Prosthetists need a passive carbon fibre prosthetic foot for active adults with a lower-leg amputation, including people whose long remaining limb leaves little room above the floor. It should soften heel strike, give energy back at push-off, and stay in contact with the ground on a side slope. It is worn outdoors and in the wet, inside a size 26 foot shell and a shoe.

We sell from a catalogue to fitting workshops, which order single feet, left or right, and check the fastenings at service. They screw the foot to a leg tube through a standard four-screw receiver.

We are a machine shop that also moulds plastics and rubber. We have no fibre-laminating line, so load-bearing carbon pieces must be bought in. Before we order them, we want a set from our own presses to check fit and assembly. Tooling money and stock must stay small.

| Need | Target or limit |
|---|---|
| Volume | 1,000 a year |
| User | up to 125 kg |
| Proof load, ISO 10328 level P6 | 2,490 N on the heel with the floor at 15°, and on the forefoot at 20° |
| Ultimate load | 3,760 N |
| Fatigue | 1,580 N, two million cycles |
| Length and width | at most 260 x 65 mm |
| Height, floor to top of connector | at most 85 mm |
| Mass | at most 550 g |
| Heel travel at its rear end | at least 8 mm |
| Side slope | 10° |
| Connector (fixed by the receiver) | male pyramid, 17 mm across flats at the top, 11 mm high, faces undercut 15°, on a dome of 25 mm spherical radius |
| Environment | -10 to 60 °C, outdoor, wet |
| Making cost | under 250 euros a foot |

# The design

**1. Forefoot load sets the strength**

The proof load presses on the forefoot about 145 mm forward along the ankle seat, leaning 40° back from the seat's normal. About the front end of the seat its lever is 135 x cos 40° + 22 x sin 40° = 118 mm, so the moment is 2,490 N x 0.118 m = 294 N·m. The heel load has a lever of only about 38 mm about the same point, and it works the heel's own spring hardest.

**2. Two leaf springs instead of a hinge**

A hinged ankle with rubber stops would need a bearing and stops to carry this moment between them, and they wear in the wet. Springs do the same job with no moving joint. A long keel runs from the ankle to the toe. A shorter heel plate is bolted under its midfoot and runs back beneath the ankle. Each can then be tuned largely on its own, though a heel load also bends the keel.

Steel leaves lose on mass. The keel holds about 215 x 57 x 5 mm = 61 cm³, which is some 480 g in steel, against 550 g for the whole foot. Carbon/epoxy is taken at 1,200 MPa and 89 GPa in bending along the foot.

**3. A keel 6 mm thick, thinning to the toe**

- At the seat's end, 57 x 6²/6 = 342 mm³ gives 294,000/342 = 860 MPa at proof. A 5 mm keel would see about 1,240 MPa and fail. A 7 mm keel would be 1.6 times as stiff, which costs spring action.
- At the midfoot bolts the lever is 58 mm and the net width 44.4 mm, so the stress is 2,490 x 58/266 = 540 MPa. The peak at the holes' edges still has to be worked out.
- The keel thins to 4 mm at the ball and 2.8 mm at the toe, where the moment falls away.
- The thick part has 24 plies of 0.25 mm: twill on the faces, then plies along the foot with some at 45°.

**4. A rocker under the ankle block**

If the keel bent over a fixed edge, the ultimate load would give 3,760 x 118/342 = 1,300 MPa, above what the laminate bears. Ahead of the flat seat, the block therefore curves away on a 130 mm radius. As the keel bends, its support moves forward. That shortens the lever to the toe and lengthens the one to the bolts, so both bending and shear between the plies fall. About 11 mm of movement brings the bending stress down to 1,200 MPa, all that the laminate bears.

**5. A slit for side slopes, on the centreline**

A 10° slope across half the width, 28.5 mm, is a 5 mm step. A 1.6 mm slit splits the forefoot into two toes, each meant to flex 7°, or about 9 mm at the tip. It ends in a 4 mm hole, 17 mm ahead of the midfoot bolts.

Toes shaped left and right would follow a natural foot more closely, but they would double the keel's tooling and stock. The cost aim decides for one symmetrical foot that serves both sides.

**6. Heel travel with a soft end**

The heel plate is about 4.8 mm thick where it leaves the joint, a section of 57 x 4.8²/6 = 219 mm³. Its lever there is 65 mm, so proof gives 2,490 x 65/219 = 740 MPa, even with no help from a stop. A rubber bumper under the ankle stands nearly 6 mm clear of the plate. At the rear end that becomes 9 to 10 mm of travel. The front of the sole rolls up on a 13 mm radius, so that the keel's ball stays the lowest point with the leg upright.

**7. A steel pyramid in an aluminium block**

The pyramid's neck is 13.3 mm square. At proof it sees 2,490 N x 111 mm over 396 mm³, or 700 MPa, if the dome takes no share. That rules out machining block and pyramid as one piece in 7075 aluminium. One piece in steel would add more than 200 g and break the mass limit.

So the block is 7075-T6, milled and anodised. The pyramid is 420 stainless, turned from quenched and tempered bar, with a head and neck hardened to 50 HRC. Its 20.07 mm shank presses into a 20 mm H7 socket with retaining compound. An 8 mm grooved pin locks it against twist and pull.

**8. Clamped joints that spare the carbon**

- Ankle: two flanged M8 screws come up from below. At proof each pulls 294 N·m/27 mm/2 = 5.4 kN, against about 15.6 kN of clamp at 25 N·m. Two 4 mm dowels locate the stack.
- A 0.5 mm phenolic shim keeps carbon off aluminium, since the pair corrodes when wet. A 1.52 mm stainless plate backs the screws.
- Midfoot: two M6 screws pass through plain holes into countersunk sleeve nuts in the heel plate. Heel proof pries 1.85 kN on each, against about 6.7 kN of clamp at 8 N·m.
- A rubber cap covers the M6 heads.

**9. Springs: a fit set first**

Both springs are moulded to their outline, with 1° of draft on the rim, so that only holes, countersinks and the slit are left to cut. The parts list gives PPS-GF40, a glass-filled plastic that the maker can mould itself. That set proves shape, fit and assembly only. It is estimated to break at about half a standing user's 1,226 N. Nobody may walk on it. Feet for sale need the bought-in carbon/epoxy laminate in the same shape: dry plies in a matched tool, resin injected and cured hot.

**Made in the shop**

- Ankle block: four milling set-ups, one on a 20° fixture.
- Pyramid: turned from both ends, faces milled on an indexer, hardened, shank ground.
- Shim and backing plate: laser cut; the shim's tongue is set warm to the keel's curve.
- Sleeve nuts: 316 stainless, turned, tapped and parted in one set-up.
- Bumper and cap: EPDM, pressed in two-part moulds.

**Bought**

Screws, washers, dowels and the lock pin, all stainless. There are no motors, cables or hoses.

**Assembly and service**

1. Bond the sleeve nuts into the heel plate.
2. Press the pyramid into the block, its faces squared by a jig. Ream the cross hole through both and drive the pin.
3. Turn the block seat up. Press in the dowels, then stack shim, keel and backing plate.
4. Fit the M8 screws with thread lock, then bond the bumper over them.
5. Offer up the heel plate. Fit washers and M6 screws from above, with thread lock.
6. Check the M6 screws' torque and bond the cap with flexible adhesive. At service it peels off to reach the M6 screws. The M8 heads lie under the bonded bumper, with the heel plate too close below for an ordinary key. A closed bumper would have to be torn off at every check, so an 8 mm hole runs through it to each head, wide enough for the 5 mm key. The workshop undoes the M6 screws, takes the heel plate off, checks the M8 screws' torque and refits the plate as in step 5. Replacing an M8 screw still breaks the bumper's bond, since its flange is wider than the hole.

**Check against the brief**

| Target | Verdict |
|---|---|
| 1,000 a year | not shown; machine hours and laminate supply to be worked out |
| 125 kg user, proof load | laminate: to be tested, 860 MPa against 1,200; PPS-GF40 fit set: missed |
| Ultimate load | to be tested; the keel has nothing to spare at the rocker and first needs two more plies (6.5 mm, 1,110 MPa even without the rocker), and the pyramid's soft core would pass its yield if the dome took no share, so settle that share by calculation or choose a steel that is strong right through |
| Fatigue | to be tested, above all for shear between the plies |
| Length, width | met, 233 x 57 mm against 260 x 65 |
| Size 26 shell and shoe | not shown; needs the shell's inner sizes and sole thickness |
| Height | met for the bare foot, 64.6 + 11 = 75.6 mm against 85 |
| Mass | met by estimate, 440 g against 550 |
| Heel travel | room for 9 to 10 mm against 8; the load that uses it must be calculated, stiffness to be tested |
| Energy return, side slope | to be tested on laminate springs |
| Connector | met as drawn: 17 mm flats, 11 mm high, 15° undercut, 25 mm dome radius |
| Wet, -10 to 60 °C | to be tested, bonds above all, then the aluminium round the screws, which link it to the carbon |
| Fastenings checked at service | met: the M6 screws under the cap, the M8 screws through the bumper's holes with the heel plate off |
| Cost | not costed; the symmetrical foot, single spring shapes and moulded outlines serve it, but tools for fit set, laminate and rubber need prices before ordering |

Two more points stay open. The pyramid's neck corners could see well over 700 MPa at proof if the dome took nothing, so the neck needs its own fatigue test. The sleeve nuts hold only about 4 mm of thread, the price of a thin heel plate. The clamp shears it at about 100 MPa, near the roughly 120 MPa at which soft 316 yields in shear, so they need cold-drawn bar or more thread.

design.py (build123d, millimetres) builds the pieces and their assembly, and ends with product, the parts list, where each made piece names the folder of its shop programs. Its other words: bodies: what moves as one, the first standing still; joins: how the copies of a body hold; order: each copy with the way it comes from, and how far; show: about six seconds of the product at work; bends: pressed aside as the other moves; limbs: a latch, tab or flap that bends as part of its piece; carries: the load of its use; yearly: how many are made in a year; spec: the ratings, loads, sizes and flows of such a product; tolerances: datums, sizes and fits that matter, by piece.

FILE: design.py
"""Low-profile prosthetic foot, size 26: two leaf springs, an ankle block and a male pyramid."""

from math import cos, radians, sin, sqrt, tan

from build123d import *


# The foot's frame: x forward from the pyramid's axis, z up from the sole at the ball.
# Pieces at the ankle are drawn on the keel's rear seat, those at midfoot on its middle flat.
WIDTH = 57
SEAT_Z, SEAT_SLOPE = 32.7, 20
MID_SLOPE = 12
TOE_RISE = 12
STANCE, STANCE_DROP = 4.2, 6.93  # without its shell the foot leans back onto the heel

# Both springs are carbon/epoxy laminates: dry plies in a matched tool, resin injected and cured hot.
# Along the foot they have 89 GPa and 1200 MPa in bending.
PLY_T = 0.25
PLIES = ["twill 0/90", *["UD 0", "UD 0", "twill 45"] * 3, "UD 0", "UD 0"]  # from each face inward; the innermost end where a spring thins
RIM_DRAFT = 1

# Keel, drawn on the seat
KEEL_T = 6
KEEL_REAR, KEEL_TIP = -34.5, 181
KEEL_REAR_R, TOE_CORNER_R = 16, 16
SEAT_END = 10
INSTEP_R = 250
TOP_FLAT, TOP_BALL_R = 56, 170
SOLE_FLAT, SOLE_BALL_R = 43, 200  # the wider sweep below thins the toes to 3 mm
TOE_TAPER_FROM, TOE_TAPER_R = 119, 200
SLIT_W = 1.6
SLIT_END_ON_FLAT, SLIT_END_D = 17, 4  # stop hole under the cap, well ahead of the bolts

# Bolts: stainless A4-80 with thread lock, M8 at 25 N m and M6 at 8
ANKLE_BOLT_X, ANKLE_BOLT_Y, ANKLE_HOLE_D = -17, 12.5, 8.4
MID_BOLT_ON_FLAT, MID_BOLT_Y, MID_HOLE_D = 37, 13, 6.3
M8, M8_PITCH, M8_CORE, M8_LENGTH = 8, 1.25, 6.8, 20
M6, M6_PITCH, M6_CORE, M6_LENGTH = 6, 1, 5, 12
BUTTON_HEAD = {M8: (14, 4.4, 5), M6: (10.5, 3.3, 4)}  # ISO 7380: diameter, height, key
FLANGE_D, FLANGE_T = 17.8, 1.6  # ISO 7380-2 M8
WASHER_D, WASHER_BORE, WASHER_T = 18, 6.4, 1.6  # ISO 7093 M6

# Two dowels behind the ankle bolts set shim, keel and backing plate to the block
DOWEL_X, DOWEL_Y = -28, 8
DOWEL_D, DOWEL_L, DOWEL_PROUD = 4, 16, 7.9  # ISO 2338
DOWEL_SEAT_D, DOWEL_REAM_L, DOWEL_DRILL_D, DOWEL_DRILL_L = 3.98, 8.6, 3.8, 9.2
DOWEL_KEEL_D, DOWEL_CLEAR_D = 4.1, 4.4

# Heel plate, drawn on the middle flat with the bolts at x = 0
HEEL_REAR, HEEL_FRONT = -124.5, 12.5
HEEL_REAR_R, HEEL_FRONT_R = 6, 9
HEEL_STEP, HEEL_COVE = -46.5, 1.4  # a rounded step rises to the joint face
HEEL_TOP = [(-130, -23.6), (-112, -22), (-96, -19.1), (-80, -14.7), (-63, -9.9), (HEEL_STEP, -7.1)]
HEEL_SOLE = [(-130, -28.2), (-112, -26.2), (-96, -23.3), (-79, -19.1), (-62, -14.6), (-45, -11.8), (-28, -10.7), (-5, -10.2), (6, -10)]
HEEL_NOSE_R, HEEL_NOSE_TURN = 13, 36  # the sole rolls up at the front, so that the keel's ball is lowest with the pyramid upright

# Countersunk sleeve nut, bonded into the sole
NUT_HEAD_D, NUT_CONE, NUT_BARREL_D, NUT_HOLE_D = 16, 120, 8.4, 8.5
NUT_SEAT, NUT_SHORT = -9.5, 0.15  # the cone's rim, and how far the barrel stays below the keel
NUT_RIM, NUT_CROWN, NUT_FACE_D = 0.3, 0.5, 7

# Ankle block: outline and underside on the seat, the rest upright in the foot's frame
SHIM_T, SHIM_INSET, SHIM_HOLE_D = 0.5, 2.5, 9
SHIM_FRONT, SHIM_FRONT_R = 37, 6  # it lines the rocker as far as the loaded keel rolls onto it
BLOCK_HALF, BLOCK_REAR_R = 23.3, 18.5
BLOCK_SIDE_R, BLOCK_SIDE_TURN = 158, 20.5
ROCKER_FROM, ROCKER_R, ROCKER_TURN = SEAT_END, 130, 11  # the bending keel rolls forward on it, away from the bolts
NOSE_R, NOSE_TURN = 40, 24  # ahead of the rocker the nose lifts clear of the keel
BLOCK_FOOT_R = 2
BLOCK_CHAMFER, BROW_CHAMFER, BROW_ANGLE = 1.4, 0.4, 31
DECK_Z = 56
DOME_R, DOME_TOP_Z, DOME_TOP_D = 25, 64.6, 24  # standard dome for a four-screw receiver
SCOOP = [(22.3, DECK_Z), (33.3, 39.5), (54, 30.4)]
POCKET_REAR, POCKET_HALF, POCKET_FLOOR_Z = 23.3, 14.2, 29
POCKET_CORNER_R, POCKET_FLOOR_R = 4.3, 4
POCKET_CORNER_TURN, POCKET_SIDE_R, POCKET_SIDE_TURN = 98, 25, 32
RECESS_D = 22.8
RECESS_DEPTH = 2
SOCKET_D, SOCKET_DEPTH = 20, 25.5
ANKLE_THREAD_L, ANKLE_DRILL_L, DRILL_POINT = 16, 18, 140  # 4 deeper than the bolt, for the tap's lead
LEAD_IN = 0.5

# Standard male pyramid for a four-screw receiver, drawn from the dome's top
PYRAMID_FLATS, PYRAMID_H, PYRAMID_UNDERCUT = 17, 11, 15
PYRAMID_ROOT_R, PYRAMID_ROOT_Z = 3, 0.8
CORNER_D, CORNER_UNDERCUT, NECK_R, CORNER_CHAMFER = 20.8, 12, 4, 0.6
COLLAR_D = 22.4
HEAD_HRC, HEAD_HARD_DEPTH = 50, 1.5  # head and neck are induction hardened and tempered at 200 C; the shank stays soft for the reamer
BORE_D, BORE_MOUTH_D = 8, 9.4
BORE_DEPTH = 5  # blind: the neck is solid and no water reaches the socket
SHANK_D, SHANK_L, SHANK_ROOT_R = 20.07, 25, 0.4  # pressed in with retaining compound, which also fills the ring round the collar
SHANK_LEAD, SHANK_LEAD_ANGLE = 1.5, 15

# Lock pin against twist and pull, driven from the left wall through block and shank
PIN_D, PIN_L, PIN_Z = 8, 40, 47.5  # ISO 8740
PIN_SUNK, PIN_HOLE_DEPTH = 1, 42
PIN_PILOT_D = 7.9  # as drilled in each piece, before the pair is reamed

# Backing plate and heel bumper, drawn under the seat
PLATE_T, PLATE_FRONT, PLATE_CORNER_R = 1.52, -5, 1
PLATE_HOLE_D = 9
BUMPER_H, BUMPER_DRAFT, BUMPER_CORNER_R, BUMPER_EDGE_R = 10.5, 12, 7, 4
BUMPER_POCKET_D, BUMPER_POCKET_DEPTH = 18.4, 4.7
BUMPER_KEY_D = 8  # lets the key through to each ankle bolt when the heel plate is off

# Cap, drawn on the middle flat
CAP_REAR, CAP_SHOULDER, CAP_POINT, CAP_HALF = -11.3, 9, 35, 24.8
CAP_CORNER_R, CAP_DRAFT, CAP_EDGE_R = 8, 5, 2.8
CAP_CROWN = [(-14, 7), (10, 5.7), (38, 2.2)]
CAP_ROOM = [(9.3, 0), (9.2, 1.9), (5.7, 1.9), (5.6, 3.2), (2.7, 5.1)]  # radius and height over washer and bolt head

SEAT = Pos(0, 0, SEAT_Z) * Rot(0, SEAT_SLOPE, 0)
UPRIGHT = SEAT.inverse()  # the foot's frame as seen from the seat
INSTEP_TURN = SEAT_SLOPE - MID_SLOPE
MID_ON_SEAT = Pos(SEAT_END, 0, INSTEP_R) * Rot(0, -INSTEP_TURN, 0) * Pos(MID_BOLT_ON_FLAT, 0, -INSTEP_R)
MIDFOOT = SEAT * MID_ON_SEAT
ANKLE_BOLTS = [(ANKLE_BOLT_X, y) for y in (-ANKLE_BOLT_Y, ANKLE_BOLT_Y)]
DOWELS = [(DOWEL_X, y) for y in (-DOWEL_Y, DOWEL_Y)]
MID_BOLTS = [(0, y) for y in (-MID_BOLT_Y, MID_BOLT_Y)]
SLIT_END = (MID_ON_SEAT * Pos(SLIT_END_ON_FLAT, 0)).position.X
PIN_AXIS = Pos(0, BLOCK_HALF, PIN_Z) * Rot(90, 0, 0)  # z runs into the block
DOME_CENTRE_Z = DOME_TOP_Z - sqrt(DOME_R**2 - (DOME_TOP_D / 2) ** 2)
ON_BASE = (Align.CENTER, Align.CENTER, Align.MIN)
HANGING = (Align.CENTER, Align.CENTER, Align.MAX)
PAST = 100  # a cut that runs right through


def drill_point(d, angle):
    return d / 2 / tan(radians(angle / 2))


def drilled(d, depth):
    """The room of a blind hole along +z, with the drill's point."""
    with BuildPart() as hole:
        Cylinder(d / 2, depth, align=ON_BASE)
        with Locations((0, 0, depth)):
            Cone(d / 2, 0, drill_point(d, DRILL_POINT), align=ON_BASE)
    return hole.part


def keel_line(depth, flat, ball_r):
    """One face of the keel from the side: seat, instep, middle flat, ball and toe."""
    with BuildLine() as line:
        seat = Line((KEEL_REAR - 10, -depth), (SEAT_END, -depth))
        instep = JernArc(seat @ 1, seat % 1, INSTEP_R + depth, INSTEP_TURN)
        middle = Line(instep @ 1, instep @ 1 + (instep % 1) * flat)
        ball = JernArc(middle @ 1, middle % 1, ball_r, MID_SLOPE + TOE_RISE)
        Line(ball @ 1, ball @ 1 + (ball % 1) * 30)
    return Wire(line.edges())


def keel_lines():
    return keel_line(0, TOP_FLAT, TOP_BALL_R), keel_line(KEEL_T, SOLE_FLAT, SOLE_BALL_R)


def side_view(top, sole):
    with BuildSketch() as side:
        with BuildLine():
            add([top, sole])
            Line(top @ 0, sole @ 0)
            Line(top @ 1, sole @ 1)
        make_face()
    return side.sketch


def keel_side():
    return side_view(*keel_lines())


def keel_outline():
    half = WIDTH / 2
    tip_half = half - TOE_TAPER_R + sqrt(TOE_TAPER_R**2 - (KEEL_TIP - TOE_TAPER_FROM) ** 2)
    with BuildSketch() as outline:
        with BuildLine():
            for y in (-1, 1):
                edge = Line((KEEL_REAR, y * half), (TOE_TAPER_FROM, y * half))
                TangentArc(edge @ 1, (KEEL_TIP, y * tip_half), tangent=(1, 0))
            Line((KEEL_REAR, -half), (KEEL_REAR, half))
            Line((KEEL_TIP, -tip_half), (KEEL_TIP, tip_half))
        make_face()
        fillet(outline.vertices().group_by(Axis.X)[0], KEEL_REAR_R)
        fillet(outline.vertices().group_by(Axis.X)[-1], TOE_CORNER_R)
    return outline.sketch


def keel_blank():
    side, outline = keel_side(), keel_outline()
    with BuildPart() as blank:
        with BuildSketch(Plane.XZ):
            add(side)
        extrude(amount=WIDTH, both=True)
        extrude(Pos(0, 0, -KEEL_T - 1) * outline, amount=WIDTH, dir=(0, 0, 1), taper=RIM_DRAFT, mode=Mode.INTERSECT)
    return blank.part


def make_keel():
    blank = keel_blank()
    with BuildPart() as keel:
        add(blank)
        with Locations((SLIT_END, 0)):
            Box(KEEL_TIP, SLIT_W, PAST, align=(Align.MIN, Align.CENTER, Align.CENTER), mode=Mode.SUBTRACT)
        with Locations(MID_ON_SEAT * Pos(SLIT_END_ON_FLAT, 0)):
            Cylinder(SLIT_END_D / 2, PAST, mode=Mode.SUBTRACT)
        with Locations(*[MID_ON_SEAT * Pos(x, y) for x, y in MID_BOLTS]):
            Hole(MID_HOLE_D / 2)
        with Locations(*ANKLE_BOLTS):
            Hole(ANKLE_HOLE_D / 2)
        with Locations(*DOWELS):
            Hole(DOWEL_KEEL_D / 2)
    return keel.part


def heel_lines():
    """The heel plate's two faces from the side: top with step and joint face, and sole with nose."""
    with BuildLine() as sole:
        arch = Spline(*HEEL_SOLE)
        nose = JernArc(arch @ 1, arch % 1, HEEL_NOSE_R, HEEL_NOSE_TURN)
    with BuildLine() as top:
        arch = Spline(*HEEL_TOP)
        cove = TangentArc(arch @ 1, (HEEL_STEP + HEEL_COVE, -KEEL_T), tangent=arch % 1)
        Line(cove @ 1, ((nose @ 1).X, -KEEL_T))
    return Wire(top.edges()), Wire(sole.edges())


def heel_side():
    return side_view(*heel_lines())


def heel_outline():
    with BuildSketch() as outline:
        with Locations((HEEL_REAR, 0)):
            Rectangle(HEEL_FRONT - HEEL_REAR, WIDTH, align=(Align.MIN, Align.CENTER))
        fillet(outline.vertices().group_by(Axis.X)[0], HEEL_REAR_R)
        fillet(outline.vertices().group_by(Axis.X)[-1], HEEL_FRONT_R)
    return outline.sketch


def heel_blank():
    side, outline = heel_side(), heel_outline()
    with BuildPart() as blank:
        with BuildSketch(Plane.XZ):
            add(side)
        extrude(amount=WIDTH, both=True)
        extrude(Pos(0, 0, 1 - KEEL_T) * outline, amount=WIDTH, dir=(0, 0, -1), taper=RIM_DRAFT, mode=Mode.INTERSECT)
    return blank.part


def make_heel_plate():
    blank = heel_blank()
    with BuildPart() as plate:
        add(blank)
        with Locations(*[(x, y, NUT_SEAT + drill_point(NUT_HEAD_D, NUT_CONE)) for x, y in MID_BOLTS]):
            Hole(NUT_HOLE_D / 2)
            Cone(NUT_HEAD_D * 0.75, 0, drill_point(1.5 * NUT_HEAD_D, NUT_CONE), align=HANGING, mode=Mode.SUBTRACT)
    return plate.part


def egg(rear, half, corner_r, corner_turn, side_r, side_turn):
    """A straight back, two corners, two long flanks and a round nose."""
    with BuildSketch() as outline:
        with BuildLine():
            back = Line((rear, 0), (rear, half - corner_r))
            corner = JernArc(back @ 1, back % 1, corner_r, -corner_turn)
            flank = JernArc(corner @ 1, corner % 1, side_r, -side_turn)
            TangentArc(flank @ 1, ((flank @ 1).X, -(flank @ 1).Y), tangent=flank % 1)
            mirror([back, corner, flank], Plane.XZ)
        make_face()
    return outline.sketch


def block_outline():
    return egg(KEEL_REAR, BLOCK_HALF, BLOCK_REAR_R, 90, BLOCK_SIDE_R, BLOCK_SIDE_TURN)


def pocket_outline():
    return egg(POCKET_REAR, POCKET_HALF, POCKET_CORNER_R, POCKET_CORNER_TURN, POCKET_SIDE_R, POCKET_SIDE_TURN)


def rocker_line():
    """The block's underside ahead of its seat, from the side: rocker and nose."""
    with BuildLine() as line:
        rocker = JernArc((ROCKER_FROM, SHIM_T), (1, 0), ROCKER_R, ROCKER_TURN)
        JernArc(rocker @ 1, rocker % 1, NOSE_R, NOSE_TURN)
    return line.edges().sort_by(Axis.X)


def block_body():
    """The block's outside below the dome: walls, deck, scoop, rocker and their blends."""
    outline, (rocker, nose) = block_outline(), rocker_line()
    with BuildPart() as body:
        extrude(Pos(0, 0, SHIM_T) * outline, amount=DECK_Z, dir=(0, 0, 1))
        with BuildSketch(Plane(UPRIGHT * Rot(90, 0, 0))):
            with BuildLine():
                ThreePointArc(*SCOOP)
                Polyline(SCOOP[0], (-PAST, DECK_Z), (-PAST, 2 * PAST), (PAST, 2 * PAST), (PAST, SCOOP[-1][1]), SCOOP[-1])
            make_face()
        extrude(amount=WIDTH, both=True, mode=Mode.SUBTRACT)
        with BuildSketch(Plane.XZ):
            with BuildLine():
                add([rocker, nose])
                Polyline(nose @ 1, ((nose @ 1).X, -1), (ROCKER_FROM, -1), rocker @ 0)
            make_face()
        extrude(amount=WIDTH, both=True, mode=Mode.SUBTRACT)
        deck, scoop = body.faces().filter_by(lambda f: f.normal_at().Z > 0.5).sort_by(Axis.X)
        brow = [e for e in deck.edges() if e in scoop.edges()]
        chamfer([e for e in deck.edges() + scoop.edges() if e not in brow], BLOCK_CHAMFER)
        underside = [e for face in body.faces().filter_by(lambda f: f.normal_at().Z < -0.5) for e in face.edges()]
        fillet([e for e in underside if underside.count(e) == 1], BLOCK_FOOT_R)
        with Locations(UPRIGHT * Pos(SCOOP[0][0] - BROW_CHAMFER, 0, DECK_Z) * Rot(0, BROW_ANGLE, 0)):
            Box(2 * BLOCK_CHAMFER, WIDTH, BLOCK_CHAMFER, align=ON_BASE, mode=Mode.SUBTRACT)
    return body.part


def make_ankle_block():
    body, pocket_plan = block_body(), pocket_outline()
    pin_hole, tap_hole, dowel_hole = drilled(PIN_D, PIN_HOLE_DEPTH), drilled(M8_CORE, ANKLE_DRILL_L), drilled(DOWEL_DRILL_D, DOWEL_DRILL_L)
    with BuildPart() as dome:
        with Locations((0, 0, DOME_CENTRE_Z)):
            Sphere(DOME_R)
        split(bisect_by=Plane.XY.offset(DECK_Z))
        split(bisect_by=Plane.XY.offset(DOME_TOP_Z), keep=Keep.BOTTOM)
    with BuildPart() as pocket:
        extrude(Pos(0, 0, POCKET_FLOOR_Z) * pocket_plan, amount=DECK_Z, dir=(0, 0, 1))
        fillet(pocket.edges().group_by(Axis.Z)[0], POCKET_FLOOR_R)
    with BuildPart() as socket:
        with Locations((0, 0, DOME_TOP_Z)):
            Cylinder(RECESS_D / 2, RECESS_DEPTH, align=HANGING)
            Cylinder(SOCKET_D / 2, SOCKET_DEPTH, align=HANGING)
        with Locations((0, 0, DOME_TOP_Z - RECESS_DEPTH)):
            Cone(SOCKET_D / 2, SOCKET_D / 2 + LEAD_IN, LEAD_IN, align=HANGING)
        add(PIN_AXIS * pin_hole)
    with BuildPart() as block:
        add(body)
        add(UPRIGHT * dome.part)
        add(UPRIGHT * pocket.part, mode=Mode.SUBTRACT)
        add(UPRIGHT * socket.part, mode=Mode.SUBTRACT)
        with Locations(*[(x, y, SHIM_T) for x, y in ANKLE_BOLTS]):
            Cylinder(M8 / 2, ANKLE_THREAD_L, align=ON_BASE, mode=Mode.SUBTRACT)
            add(tap_hole, mode=Mode.SUBTRACT)
            Cone(M8 / 2 + LEAD_IN, M8 / 2, LEAD_IN, align=ON_BASE, mode=Mode.SUBTRACT)
        with Locations(*[(x, y, SHIM_T) for x, y in DOWELS]):
            Cylinder(DOWEL_SEAT_D / 2, DOWEL_REAM_L, align=ON_BASE, mode=Mode.SUBTRACT)
            add(dowel_hole, mode=Mode.SUBTRACT)
            Cone(DOWEL_SEAT_D / 2 + LEAD_IN, DOWEL_SEAT_D / 2, LEAD_IN, align=ON_BASE, mode=Mode.SUBTRACT)
    return block.part


def undercut(half, angle, radius, root_z):
    """Where a flank that leans in from the pyramid's top meets its root radius, and that radius's centre."""
    a = radians(angle)
    z = root_z + radius * (1 + sin(a))
    x = half - (PYRAMID_H - z) * tan(a)
    return (x, z), (x + radius * cos(a), root_z + radius)


FLANK_END, ROOT_CENTRE = undercut(PYRAMID_FLATS / 2, PYRAMID_UNDERCUT, PYRAMID_ROOT_R, PYRAMID_ROOT_Z)
CORNER_END, NECK_CENTRE = undercut(CORNER_D / 2, CORNER_UNDERCUT, NECK_R, 0)
CORNER_TOP = (CORNER_D / 2 - CORNER_CHAMFER * tan(radians(CORNER_UNDERCUT)), PYRAMID_H - CORNER_CHAMFER)
SHANK_END_D = SHANK_D - 2 * SHANK_LEAD * tan(radians(SHANK_LEAD_ANGLE))
NECK_END = (COLLAR_D / 2, NECK_CENTRE[1] - sqrt(NECK_R**2 - (NECK_CENTRE[0] - COLLAR_D / 2) ** 2))


def make_pyramid():
    mouth, floor = (BORE_MOUTH_D - BORE_D) / 2, PYRAMID_H - BORE_DEPTH
    with BuildPart() as pyramid:
        with BuildSketch(Plane.XZ):
            with BuildLine():
                RadiusArc(CORNER_END, NECK_END, -NECK_R)
                collar = Polyline(NECK_END, (COLLAR_D / 2, -RECESS_DEPTH), (SHANK_D / 2 + SHANK_ROOT_R, -RECESS_DEPTH))
                root = JernArc(collar @ 1, (-1, 0), SHANK_ROOT_R, 90)
                Polyline(
                    root @ 1, (SHANK_D / 2, SHANK_LEAD - SHANK_L), (SHANK_END_D / 2, -SHANK_L), (0, -SHANK_L),
                    (0, floor - drill_point(BORE_D, DRILL_POINT)), (BORE_D / 2, floor), (BORE_D / 2, PYRAMID_H - mouth),
                    (BORE_MOUTH_D / 2, PYRAMID_H), (CORNER_D / 2 - CORNER_CHAMFER, PYRAMID_H), CORNER_TOP, CORNER_END,
                )
            make_face()
        revolve()
        for turn in (0, 90, 180, 270):
            with BuildSketch(Plane.XZ.rotated((0, 0, turn))):
                with BuildLine():
                    flank = Line((PYRAMID_FLATS / 2, PYRAMID_H), FLANK_END)
                    root = JernArc(flank @ 1, flank % 1, PYRAMID_ROOT_R, 90)
                    Polyline(root @ 1, root @ 1 + (root % 1) * COLLAR_D, (COLLAR_D, PYRAMID_H), flank @ 0)
                make_face()
            extrude(amount=COLLAR_D, both=True, mode=Mode.SUBTRACT)
        with Locations(Pos(0, 0, -DOME_TOP_Z) * PIN_AXIS):
            Hole(PIN_D / 2)
    return pyramid.part


def shim_outline():
    block = block_outline()
    with BuildSketch() as outline:
        add(block)
        offset(amount=-SHIM_INSET)
        split(bisect_by=Plane.YZ.offset(SHIM_FRONT), keep=Keep.BOTTOM)
        fillet(outline.vertices().group_by(Axis.X)[-1], SHIM_FRONT_R)
    return outline.sketch


def make_shim():
    """Lies on the keel's seat and instep and keeps the carbon off the aluminium"""
    outline = shim_outline()
    side = side_view(keel_line(-SHIM_T, TOP_FLAT, TOP_BALL_R - SHIM_T), keel_line(0, TOP_FLAT, TOP_BALL_R))
    with BuildPart() as shim:
        with BuildSketch(Plane.XZ):
            add(side)
        extrude(amount=WIDTH, both=True)
        extrude(outline, amount=KEEL_T, both=True, mode=Mode.INTERSECT)
        with Locations(*ANKLE_BOLTS):
            Hole(SHIM_HOLE_D / 2)
        with Locations(*DOWELS):
            Hole(DOWEL_CLEAR_D / 2)
    return shim.part


def plate_outline(front_r):
    with BuildSketch() as outline:
        with Locations((KEEL_REAR, 0)):
            Rectangle(PLATE_FRONT - KEEL_REAR, WIDTH, align=(Align.MIN, Align.CENTER))
        fillet(outline.vertices().group_by(Axis.X)[0], KEEL_REAR_R)
        fillet(outline.vertices().group_by(Axis.X)[-1], front_r)
    return outline.sketch


def make_backing_plate():
    outline = plate_outline(PLATE_CORNER_R)
    with BuildPart() as plate:
        extrude(outline, amount=PLATE_T)
        with Locations(*ANKLE_BOLTS):
            Hole(PLATE_HOLE_D / 2)
        with Locations(*DOWELS):
            Hole(DOWEL_CLEAR_D / 2)
    return plate.part


def make_heel_bumper():
    outline = plate_outline(BUMPER_CORNER_R)
    with BuildPart() as bumper:
        extrude(outline, amount=-BUMPER_H, taper=BUMPER_DRAFT)
        fillet(bumper.edges().group_by(Axis.Z)[0], BUMPER_EDGE_R)
        with BuildSketch():
            with Locations(*ANKLE_BOLTS):
                Circle(BUMPER_POCKET_D / 2)
        extrude(amount=-BUMPER_POCKET_DEPTH, taper=1, mode=Mode.SUBTRACT)
        with BuildSketch():
            with Locations(*ANKLE_BOLTS):
                Circle(BUMPER_KEY_D / 2)
        extrude(amount=-BUMPER_H - 1, taper=1, mode=Mode.SUBTRACT)
    return bumper.part


def cap_outline():
    with BuildSketch() as outline:
        Polygon((CAP_REAR, -CAP_HALF), (CAP_SHOULDER, -CAP_HALF), (CAP_POINT, 0), (CAP_SHOULDER, CAP_HALF), (CAP_REAR, CAP_HALF), align=None)
        fillet(outline.vertices(), CAP_CORNER_R)
    return outline.sketch


def make_cap():
    outline, keel = cap_outline(), keel_side()
    with BuildPart() as room:
        with BuildSketch(Plane.XZ):
            Polygon((0, 0), *CAP_ROOM, (0, CAP_ROOM[-1][1]), align=None)
        revolve()
    with BuildPart() as cap:
        extrude(outline, amount=2 * KEEL_T, taper=CAP_DRAFT)
        with BuildSketch(Plane.XZ):
            with BuildLine():
                ThreePointArc(*CAP_CROWN)
                Polyline(CAP_CROWN[-1], (CAP_CROWN[-1][0], PAST), (CAP_CROWN[0][0], PAST), CAP_CROWN[0])
            make_face()
        extrude(amount=WIDTH, both=True, mode=Mode.SUBTRACT)
        fillet(cap.faces().filter_by(lambda f: f.normal_at().Z > 0.9)[0].edges(), CAP_EDGE_R)
        with BuildSketch(Plane(MID_ON_SEAT.inverse() * Rot(90, 0, 0))):
            add(keel)
        extrude(amount=WIDTH, both=True, mode=Mode.SUBTRACT)
        with Locations(*MID_BOLTS):
            add(room.part, mode=Mode.SUBTRACT)
    return cap.part


NUT_TOP = -KEEL_T - NUT_SHORT - NUT_SEAT
NUT_PROFILE = [  # radius and height over the cone's rim, from the face to the barrel's end
    (NUT_FACE_D / 2, -NUT_RIM - NUT_CROWN), (NUT_HEAD_D / 2, -NUT_RIM), (NUT_HEAD_D / 2, 0),
    (NUT_BARREL_D / 2, drill_point(NUT_HEAD_D - NUT_BARREL_D, NUT_CONE)), (NUT_BARREL_D / 2, NUT_TOP),
]


def make_sleeve_nut():
    with BuildPart() as nut:
        with BuildSketch(Plane.XZ):
            Polygon((M6 / 2, NUT_PROFILE[0][1]), *NUT_PROFILE, (M6 / 2, NUT_TOP), align=None)
        revolve()
    return nut.part


def button_screw(d, length):
    head_d, head_h, key = BUTTON_HEAD[d]
    with BuildPart() as screw:
        with BuildSketch(Plane.XZ):
            with BuildLine():
                rim, crown = (head_d / 2, 0.15 * head_h), (0.62 * key, head_h)
                Polyline(crown, (0, head_h), (0, -length), (d / 2 - 0.6, -length), (d / 2, 0.6 - length), (d / 2, 0), (head_d / 2, 0), rim)
                RadiusArc(rim, crown, -0.6 * head_d)
            make_face()
        revolve()
        with BuildSketch(Plane.XY.offset(head_h)):
            RegularPolygon(key / 2, 6, major_radius=False)
        extrude(amount=-0.6 * head_h, mode=Mode.SUBTRACT)
    return screw.part


def make_ankle_bolt():
    plain = button_screw(M8, M8_LENGTH)
    with BuildPart() as screw:
        add(plain)
        Cylinder(FLANGE_D / 2, FLANGE_T, align=ON_BASE)
    return screw.part


def make_midfoot_bolt():
    return button_screw(M6, M6_LENGTH)


def make_wide_washer():
    with BuildPart() as ring:
        Cylinder(WASHER_D / 2, WASHER_T, align=ON_BASE)
        Hole(WASHER_BORE / 2)
    return ring.part


def pin(d, length):
    with BuildPart() as rod:
        Cylinder(d / 2, length, align=ON_BASE)
        chamfer(rod.edges().filter_by(GeomType.CIRCLE), d / 10)
    return rod.part


def make_dowel():
    return pin(DOWEL_D, DOWEL_L)


def make_lock_pin():
    return pin(PIN_D, PIN_L)


FOOT = Pos(0, 0, -STANCE_DROP) * Rot(0, -STANCE, 0)
AT_SEAT, AT_MID = FOOT * SEAT, FOOT * MIDFOOT
UNDER_PLATE = -KEEL_T - PLATE_T
FROM_BELOW = Rot(180, 0, 0)

if __name__ == "__main__":
    ankle_bolt, dowel = make_ankle_bolt(), make_dowel()
    midfoot_bolt, wide_washer, sleeve_nut = make_midfoot_bolt(), make_wide_washer(), make_sleeve_nut()
    assembly = Compound(children=[
        AT_SEAT * make_keel(),  # Keel-1
        AT_MID * make_heel_plate(),  # Heel plate-1
        AT_SEAT * make_ankle_block(),  # Ankle block-1
        FOOT * Pos(0, 0, DOME_TOP_Z) * make_pyramid(),  # Pyramid-1
        FOOT * PIN_AXIS * Pos(0, 0, PIN_SUNK) * make_lock_pin(),  # Lock pin-1
        *[AT_SEAT * Pos(x, y, SHIM_T - DOWEL_PROUD) * dowel for x, y in DOWELS],  # Dowel
        AT_SEAT * make_shim(),  # Shim-1
        AT_SEAT * Pos(0, 0, UNDER_PLATE) * make_backing_plate(),  # Backing plate-1
        *[AT_SEAT * Pos(x, y, UNDER_PLATE) * FROM_BELOW * ankle_bolt for x, y in ANKLE_BOLTS],  # Ankle bolt, thread lock
        AT_SEAT * Pos(0, 0, UNDER_PLATE) * make_heel_bumper(),  # Heel bumper-1
        *[AT_MID * Pos(x, y, NUT_SEAT) * sleeve_nut for x, y in MID_BOLTS],  # Sleeve nut
        *[AT_MID * Pos(x, y, 0) * wide_washer for x, y in MID_BOLTS],  # Wide washer
        *[AT_MID * Pos(x, y, WASHER_T) * midfoot_bolt for x, y in MID_BOLTS],  # Midfoot bolt, thread lock
        AT_MID * make_cap(),  # Cap-1
    ])

USER_KG = 125
PROOF_N, HEEL_STRIKE, TOE_OFF = 2490, 15, 20  # ISO 10328, level P6: on the heel, then on the forefoot, with the floor at these angles
TOE_CONTACT, HEEL_CONTACT = (145, 0, 19.3), (HEEL_SOLE[1][0], 0, HEEL_SOLE[1][1])  # under load

# The springs bend along their length; each is given as one turn about the place where it bends most
ANKLE_ROOT, TOE_ROOT = 37, 114  # along the seat
ANKLE_FLEX, HEEL_FLEX, TOE_FLEX = [-3, 4], [0, 7], [0, 7]  # 14 mm at the heel, where the bumper ends it, and 19 at the toe
ANKLE_AT, TOE_AT = (ANKLE_ROOT, 0, -1.5), (TOE_ROOT, 0, 11)
HEEL_AT = (HEEL_STEP, 0, -9.4)
DOWEL_SEATS = [[x, y, SHIM_T + DOWEL_REAM_L / 2] for x, y in DOWELS]
ON_ANKLE = ["Ankle block-1", "Pyramid-1", "Lock pin-1", "Dowel-1", "Dowel-2", "Shim-1", "Backing plate-1", "Ankle bolt, thread lock-1", "Ankle bolt, thread lock-2", "Heel bumper-1"]
SPRING_MATERIAL = "PPS-GF40"


def point(frame, *at):
    return [round(v, 2) for v in (frame * Pos(*at)).position]


def way(frame, z):
    return [round(z * v, 5) for v in Plane(frame).z_dir]


product = {
    "name": "Carbon fibre prosthetic foot",
    "yearly": 1000,
    "pieces": {
        "Keel": {"folder": "keel", "material": SPRING_MATERIAL, "finish": "#3c3c3b plastic"},
        "Heel plate": {"folder": "heel_plate", "material": SPRING_MATERIAL, "finish": "#3c3c3b plastic"},
        "Ankle block": {"folder": "ankle_block", "material": "aluminium 7075-T6", "finish": "black anodised"},
        "Pyramid": {"folder": "pyramid", "material": "stainless steel 420", "finish": "#8a8a88 stainless steel"},  # QT800 bar with a hardened head; truly 17-4PH
        "Shim": {"folder": "shim", "material": "phenolic laminate", "finish": "black plastic"},
        "Backing plate": {"folder": "backing_plate", "material": "stainless steel 316", "finish": "stainless steel"},
        "Heel bumper": {"folder": "heel_bumper", "material": "rubber EPDM", "finish": "black rubber"},
        "Sleeve nut": {"folder": "sleeve_nut", "material": "stainless steel 316", "finish": "stainless steel"},
        "Cap": {"folder": "cap", "material": "rubber EPDM", "finish": "#383836 rubber"},  # 60 Shore A
        "Lock pin": {"bought": f"grooved pin {PIN_D} x {PIN_L}, stainless steel, ISO 8740", "material": "stainless steel 303", "finish": "stainless steel", "grams": 15.7},
        "Dowel": {"bought": f"ISO2338 {DOWEL_D}x{DOWEL_L}", "finish": "stainless steel"},
        "Ankle bolt, thread lock": {"bought": f"flanged button head screw ISO 7380-2 M8 x {M8_LENGTH}, stainless steel A4-80", "material": "stainless steel 316", "finish": "stainless steel", "grams": 12,
                                    "threads": [{"male": True, "d": M8, "pitch": M8_PITCH, "from": [0, 0, 0], "to": [0, 0, -M8_LENGTH]}]},
        "Midfoot bolt, thread lock": {"bought": f"ISO7380 M6x{M6_LENGTH}", "finish": "stainless steel"},
        "Wide washer": {"bought": "large washer ISO7093 M6, 18 x 1.6, stainless steel A4", "material": "stainless steel 316", "finish": "stainless steel", "grams": 2.8},
    },
    "bodies": {"foot": ["Keel-1", "Heel plate-1"]},
    "joins": [
        ["Pyramid-1", "Ankle block-1", "press"], ["Lock pin-1", "Ankle block-1", "press"], ["Lock pin-1", "Pyramid-1", "press"],
        ["Dowel-1", "Ankle block-1", "press"], ["Dowel-2", "Ankle block-1", "press"],
        ["Sleeve nut-1", "Heel plate-1", "glue"], ["Sleeve nut-2", "Heel plate-1", "glue"],  # epoxy
        ["Heel bumper-1", "Backing plate-1", "glue"], ["Cap-1", "Keel-1", "glue"],  # flexible adhesive, peeled to reach the bolts
    ],
    "limbs": [
        {"name": "ankle", "of": "Keel-1", "box": [[KEEL_REAR - 1, -WIDTH, -2 * KEEL_T], [ANKLE_ROOT, WIDTH, KEEL_T]], "at": point(AT_SEAT, *ANKLE_AT), "axis": [0, 1, 0], "range": ANKLE_FLEX, "with": ON_ANKLE},
        {"name": "heel", "of": "Heel plate-1", "box": [[HEEL_REAR - 1, -WIDTH, -WIDTH], [HEEL_STEP, WIDTH, 0]], "at": point(AT_MID, *HEEL_AT), "axis": [0, 1, 0], "range": HEEL_FLEX},
        {"name": "right toe", "of": "Keel-1", "box": [[TOE_ROOT, -WIDTH, 0], [KEEL_TIP + 1, 0, WIDTH]], "at": point(AT_SEAT, *TOE_AT), "axis": [0, -1, 0], "range": TOE_FLEX},
        {"name": "left toe", "of": "Keel-1", "box": [[TOE_ROOT, 0, 0], [KEEL_TIP + 1, WIDTH, WIDTH]], "at": point(AT_SEAT, *TOE_AT), "axis": [0, -1, 0], "range": TOE_FLEX},
    ],
    "bends": [["Heel bumper-1", "Heel plate-1"]],
    "order": [
        {"group": "heel", "steps": [
            {"put": ["Heel plate-1"]},
            {"put": ["Sleeve nut-1", "Sleeve nut-2"], "from": way(AT_MID, -1), "travel": 20},
        ]},
        {"put": ["Ankle block-1"]},
        {"put": ["Pyramid-1"], "from": way(FOOT, 1), "travel": 30},  # a jig squares its faces to the block
        {"put": ["Lock pin-1"], "from": [0, 1, 0], "travel": 45},
        {"put": ["Dowel-1", "Dowel-2"], "from": way(AT_SEAT, -1), "travel": 20},  # the block now lies seat up, and takes the stack on its dowels
        {"put": ["Shim-1"], "from": way(AT_SEAT, -1), "travel": 20},
        {"put": ["Keel-1"], "from": way(AT_SEAT, -1), "travel": 60},
        {"put": ["Backing plate-1"], "from": way(AT_SEAT, -1), "travel": 20},
        {"put": ["Ankle bolt, thread lock-1", "Ankle bolt, thread lock-2"], "from": way(AT_SEAT, -1), "travel": 35},
        {"put": ["Heel bumper-1"], "from": way(AT_SEAT, -1), "travel": 20},
        {"put": ["@heel"], "from": way(AT_MID, -1), "travel": 30},
        {"put": ["Wide washer-1", "Wide washer-2"], "from": way(AT_MID, 1), "travel": 20},
        {"put": ["Midfoot bolt, thread lock-1", "Midfoot bolt, thread lock-2"], "from": way(AT_MID, 1), "travel": 25},
        {"put": ["Cap-1"], "from": way(AT_MID, 1), "travel": 20},
    ],
    "show": [
        {"move": {"heel": 7, "ankle": -3}, "seconds": 0.9},  # heel strike, onto the bumper
        {"move": {"heel": 0, "ankle": 0}, "seconds": 0.7},  # midstance
        {"move": {"ankle": 4, "left toe": 7, "right toe": 7}, "seconds": 1.2},  # the forefoot loads
        {"move": {"ankle": 0, "left toe": 0, "right toe": 0}, "seconds": 0.5},  # push-off
        {"move": {"left toe": 7}, "seconds": 0.9},  # uneven ground, one side and then the other
        {"move": {"left toe": 0, "right toe": 7}, "seconds": 1},
        {"move": {"right toe": 0}, "seconds": 0.8},
    ],
    "tolerances": {
        "Ankle block": {"general": "ISO 2768-mK", "datums": [[0, 0, SHIM_T], *DOWEL_SEATS], "features": [
            {"at": point(UPRIGHT, SOCKET_D / 2, 0, DOME_TOP_Z - SOCKET_DEPTH / 2), "size": "H7"},
            *[{"at": at, "size": "H7", "position": 0.05} for at in DOWEL_SEATS],
        ]},
        "Pyramid": {"general": "ISO 2768-fH", "features": [{"at": [SHANK_D / 2, 0, -SHANK_L / 2], "size": "h7", "ra": 0.8}]},
        "together": [["Ankle block", "Pyramid"]],  # the lock pin's hole is reamed through both after pressing
    },
    "carries": [{"on": ["Pyramid-1"], "newtons": round(USER_KG * 9.81)}],
    "spec": {
        "grams": 440,
        "size": [233, WIDTH, None],
        "loads": [
            {"on": "Heel plate-1", "newtons": PROOF_N, "way": way(FOOT * Rot(0, HEEL_STRIKE, 0), 1), "at": point(AT_MID, *HEEL_CONTACT)},
            {"on": "Keel-1", "newtons": PROOF_N, "way": way(FOOT * Rot(0, -TOE_OFF, 0), 1), "at": point(AT_SEAT, *TOE_CONTACT)},
        ],
        "celsius": [-10, 60],
        "use": "outdoor, wet",
    },
}
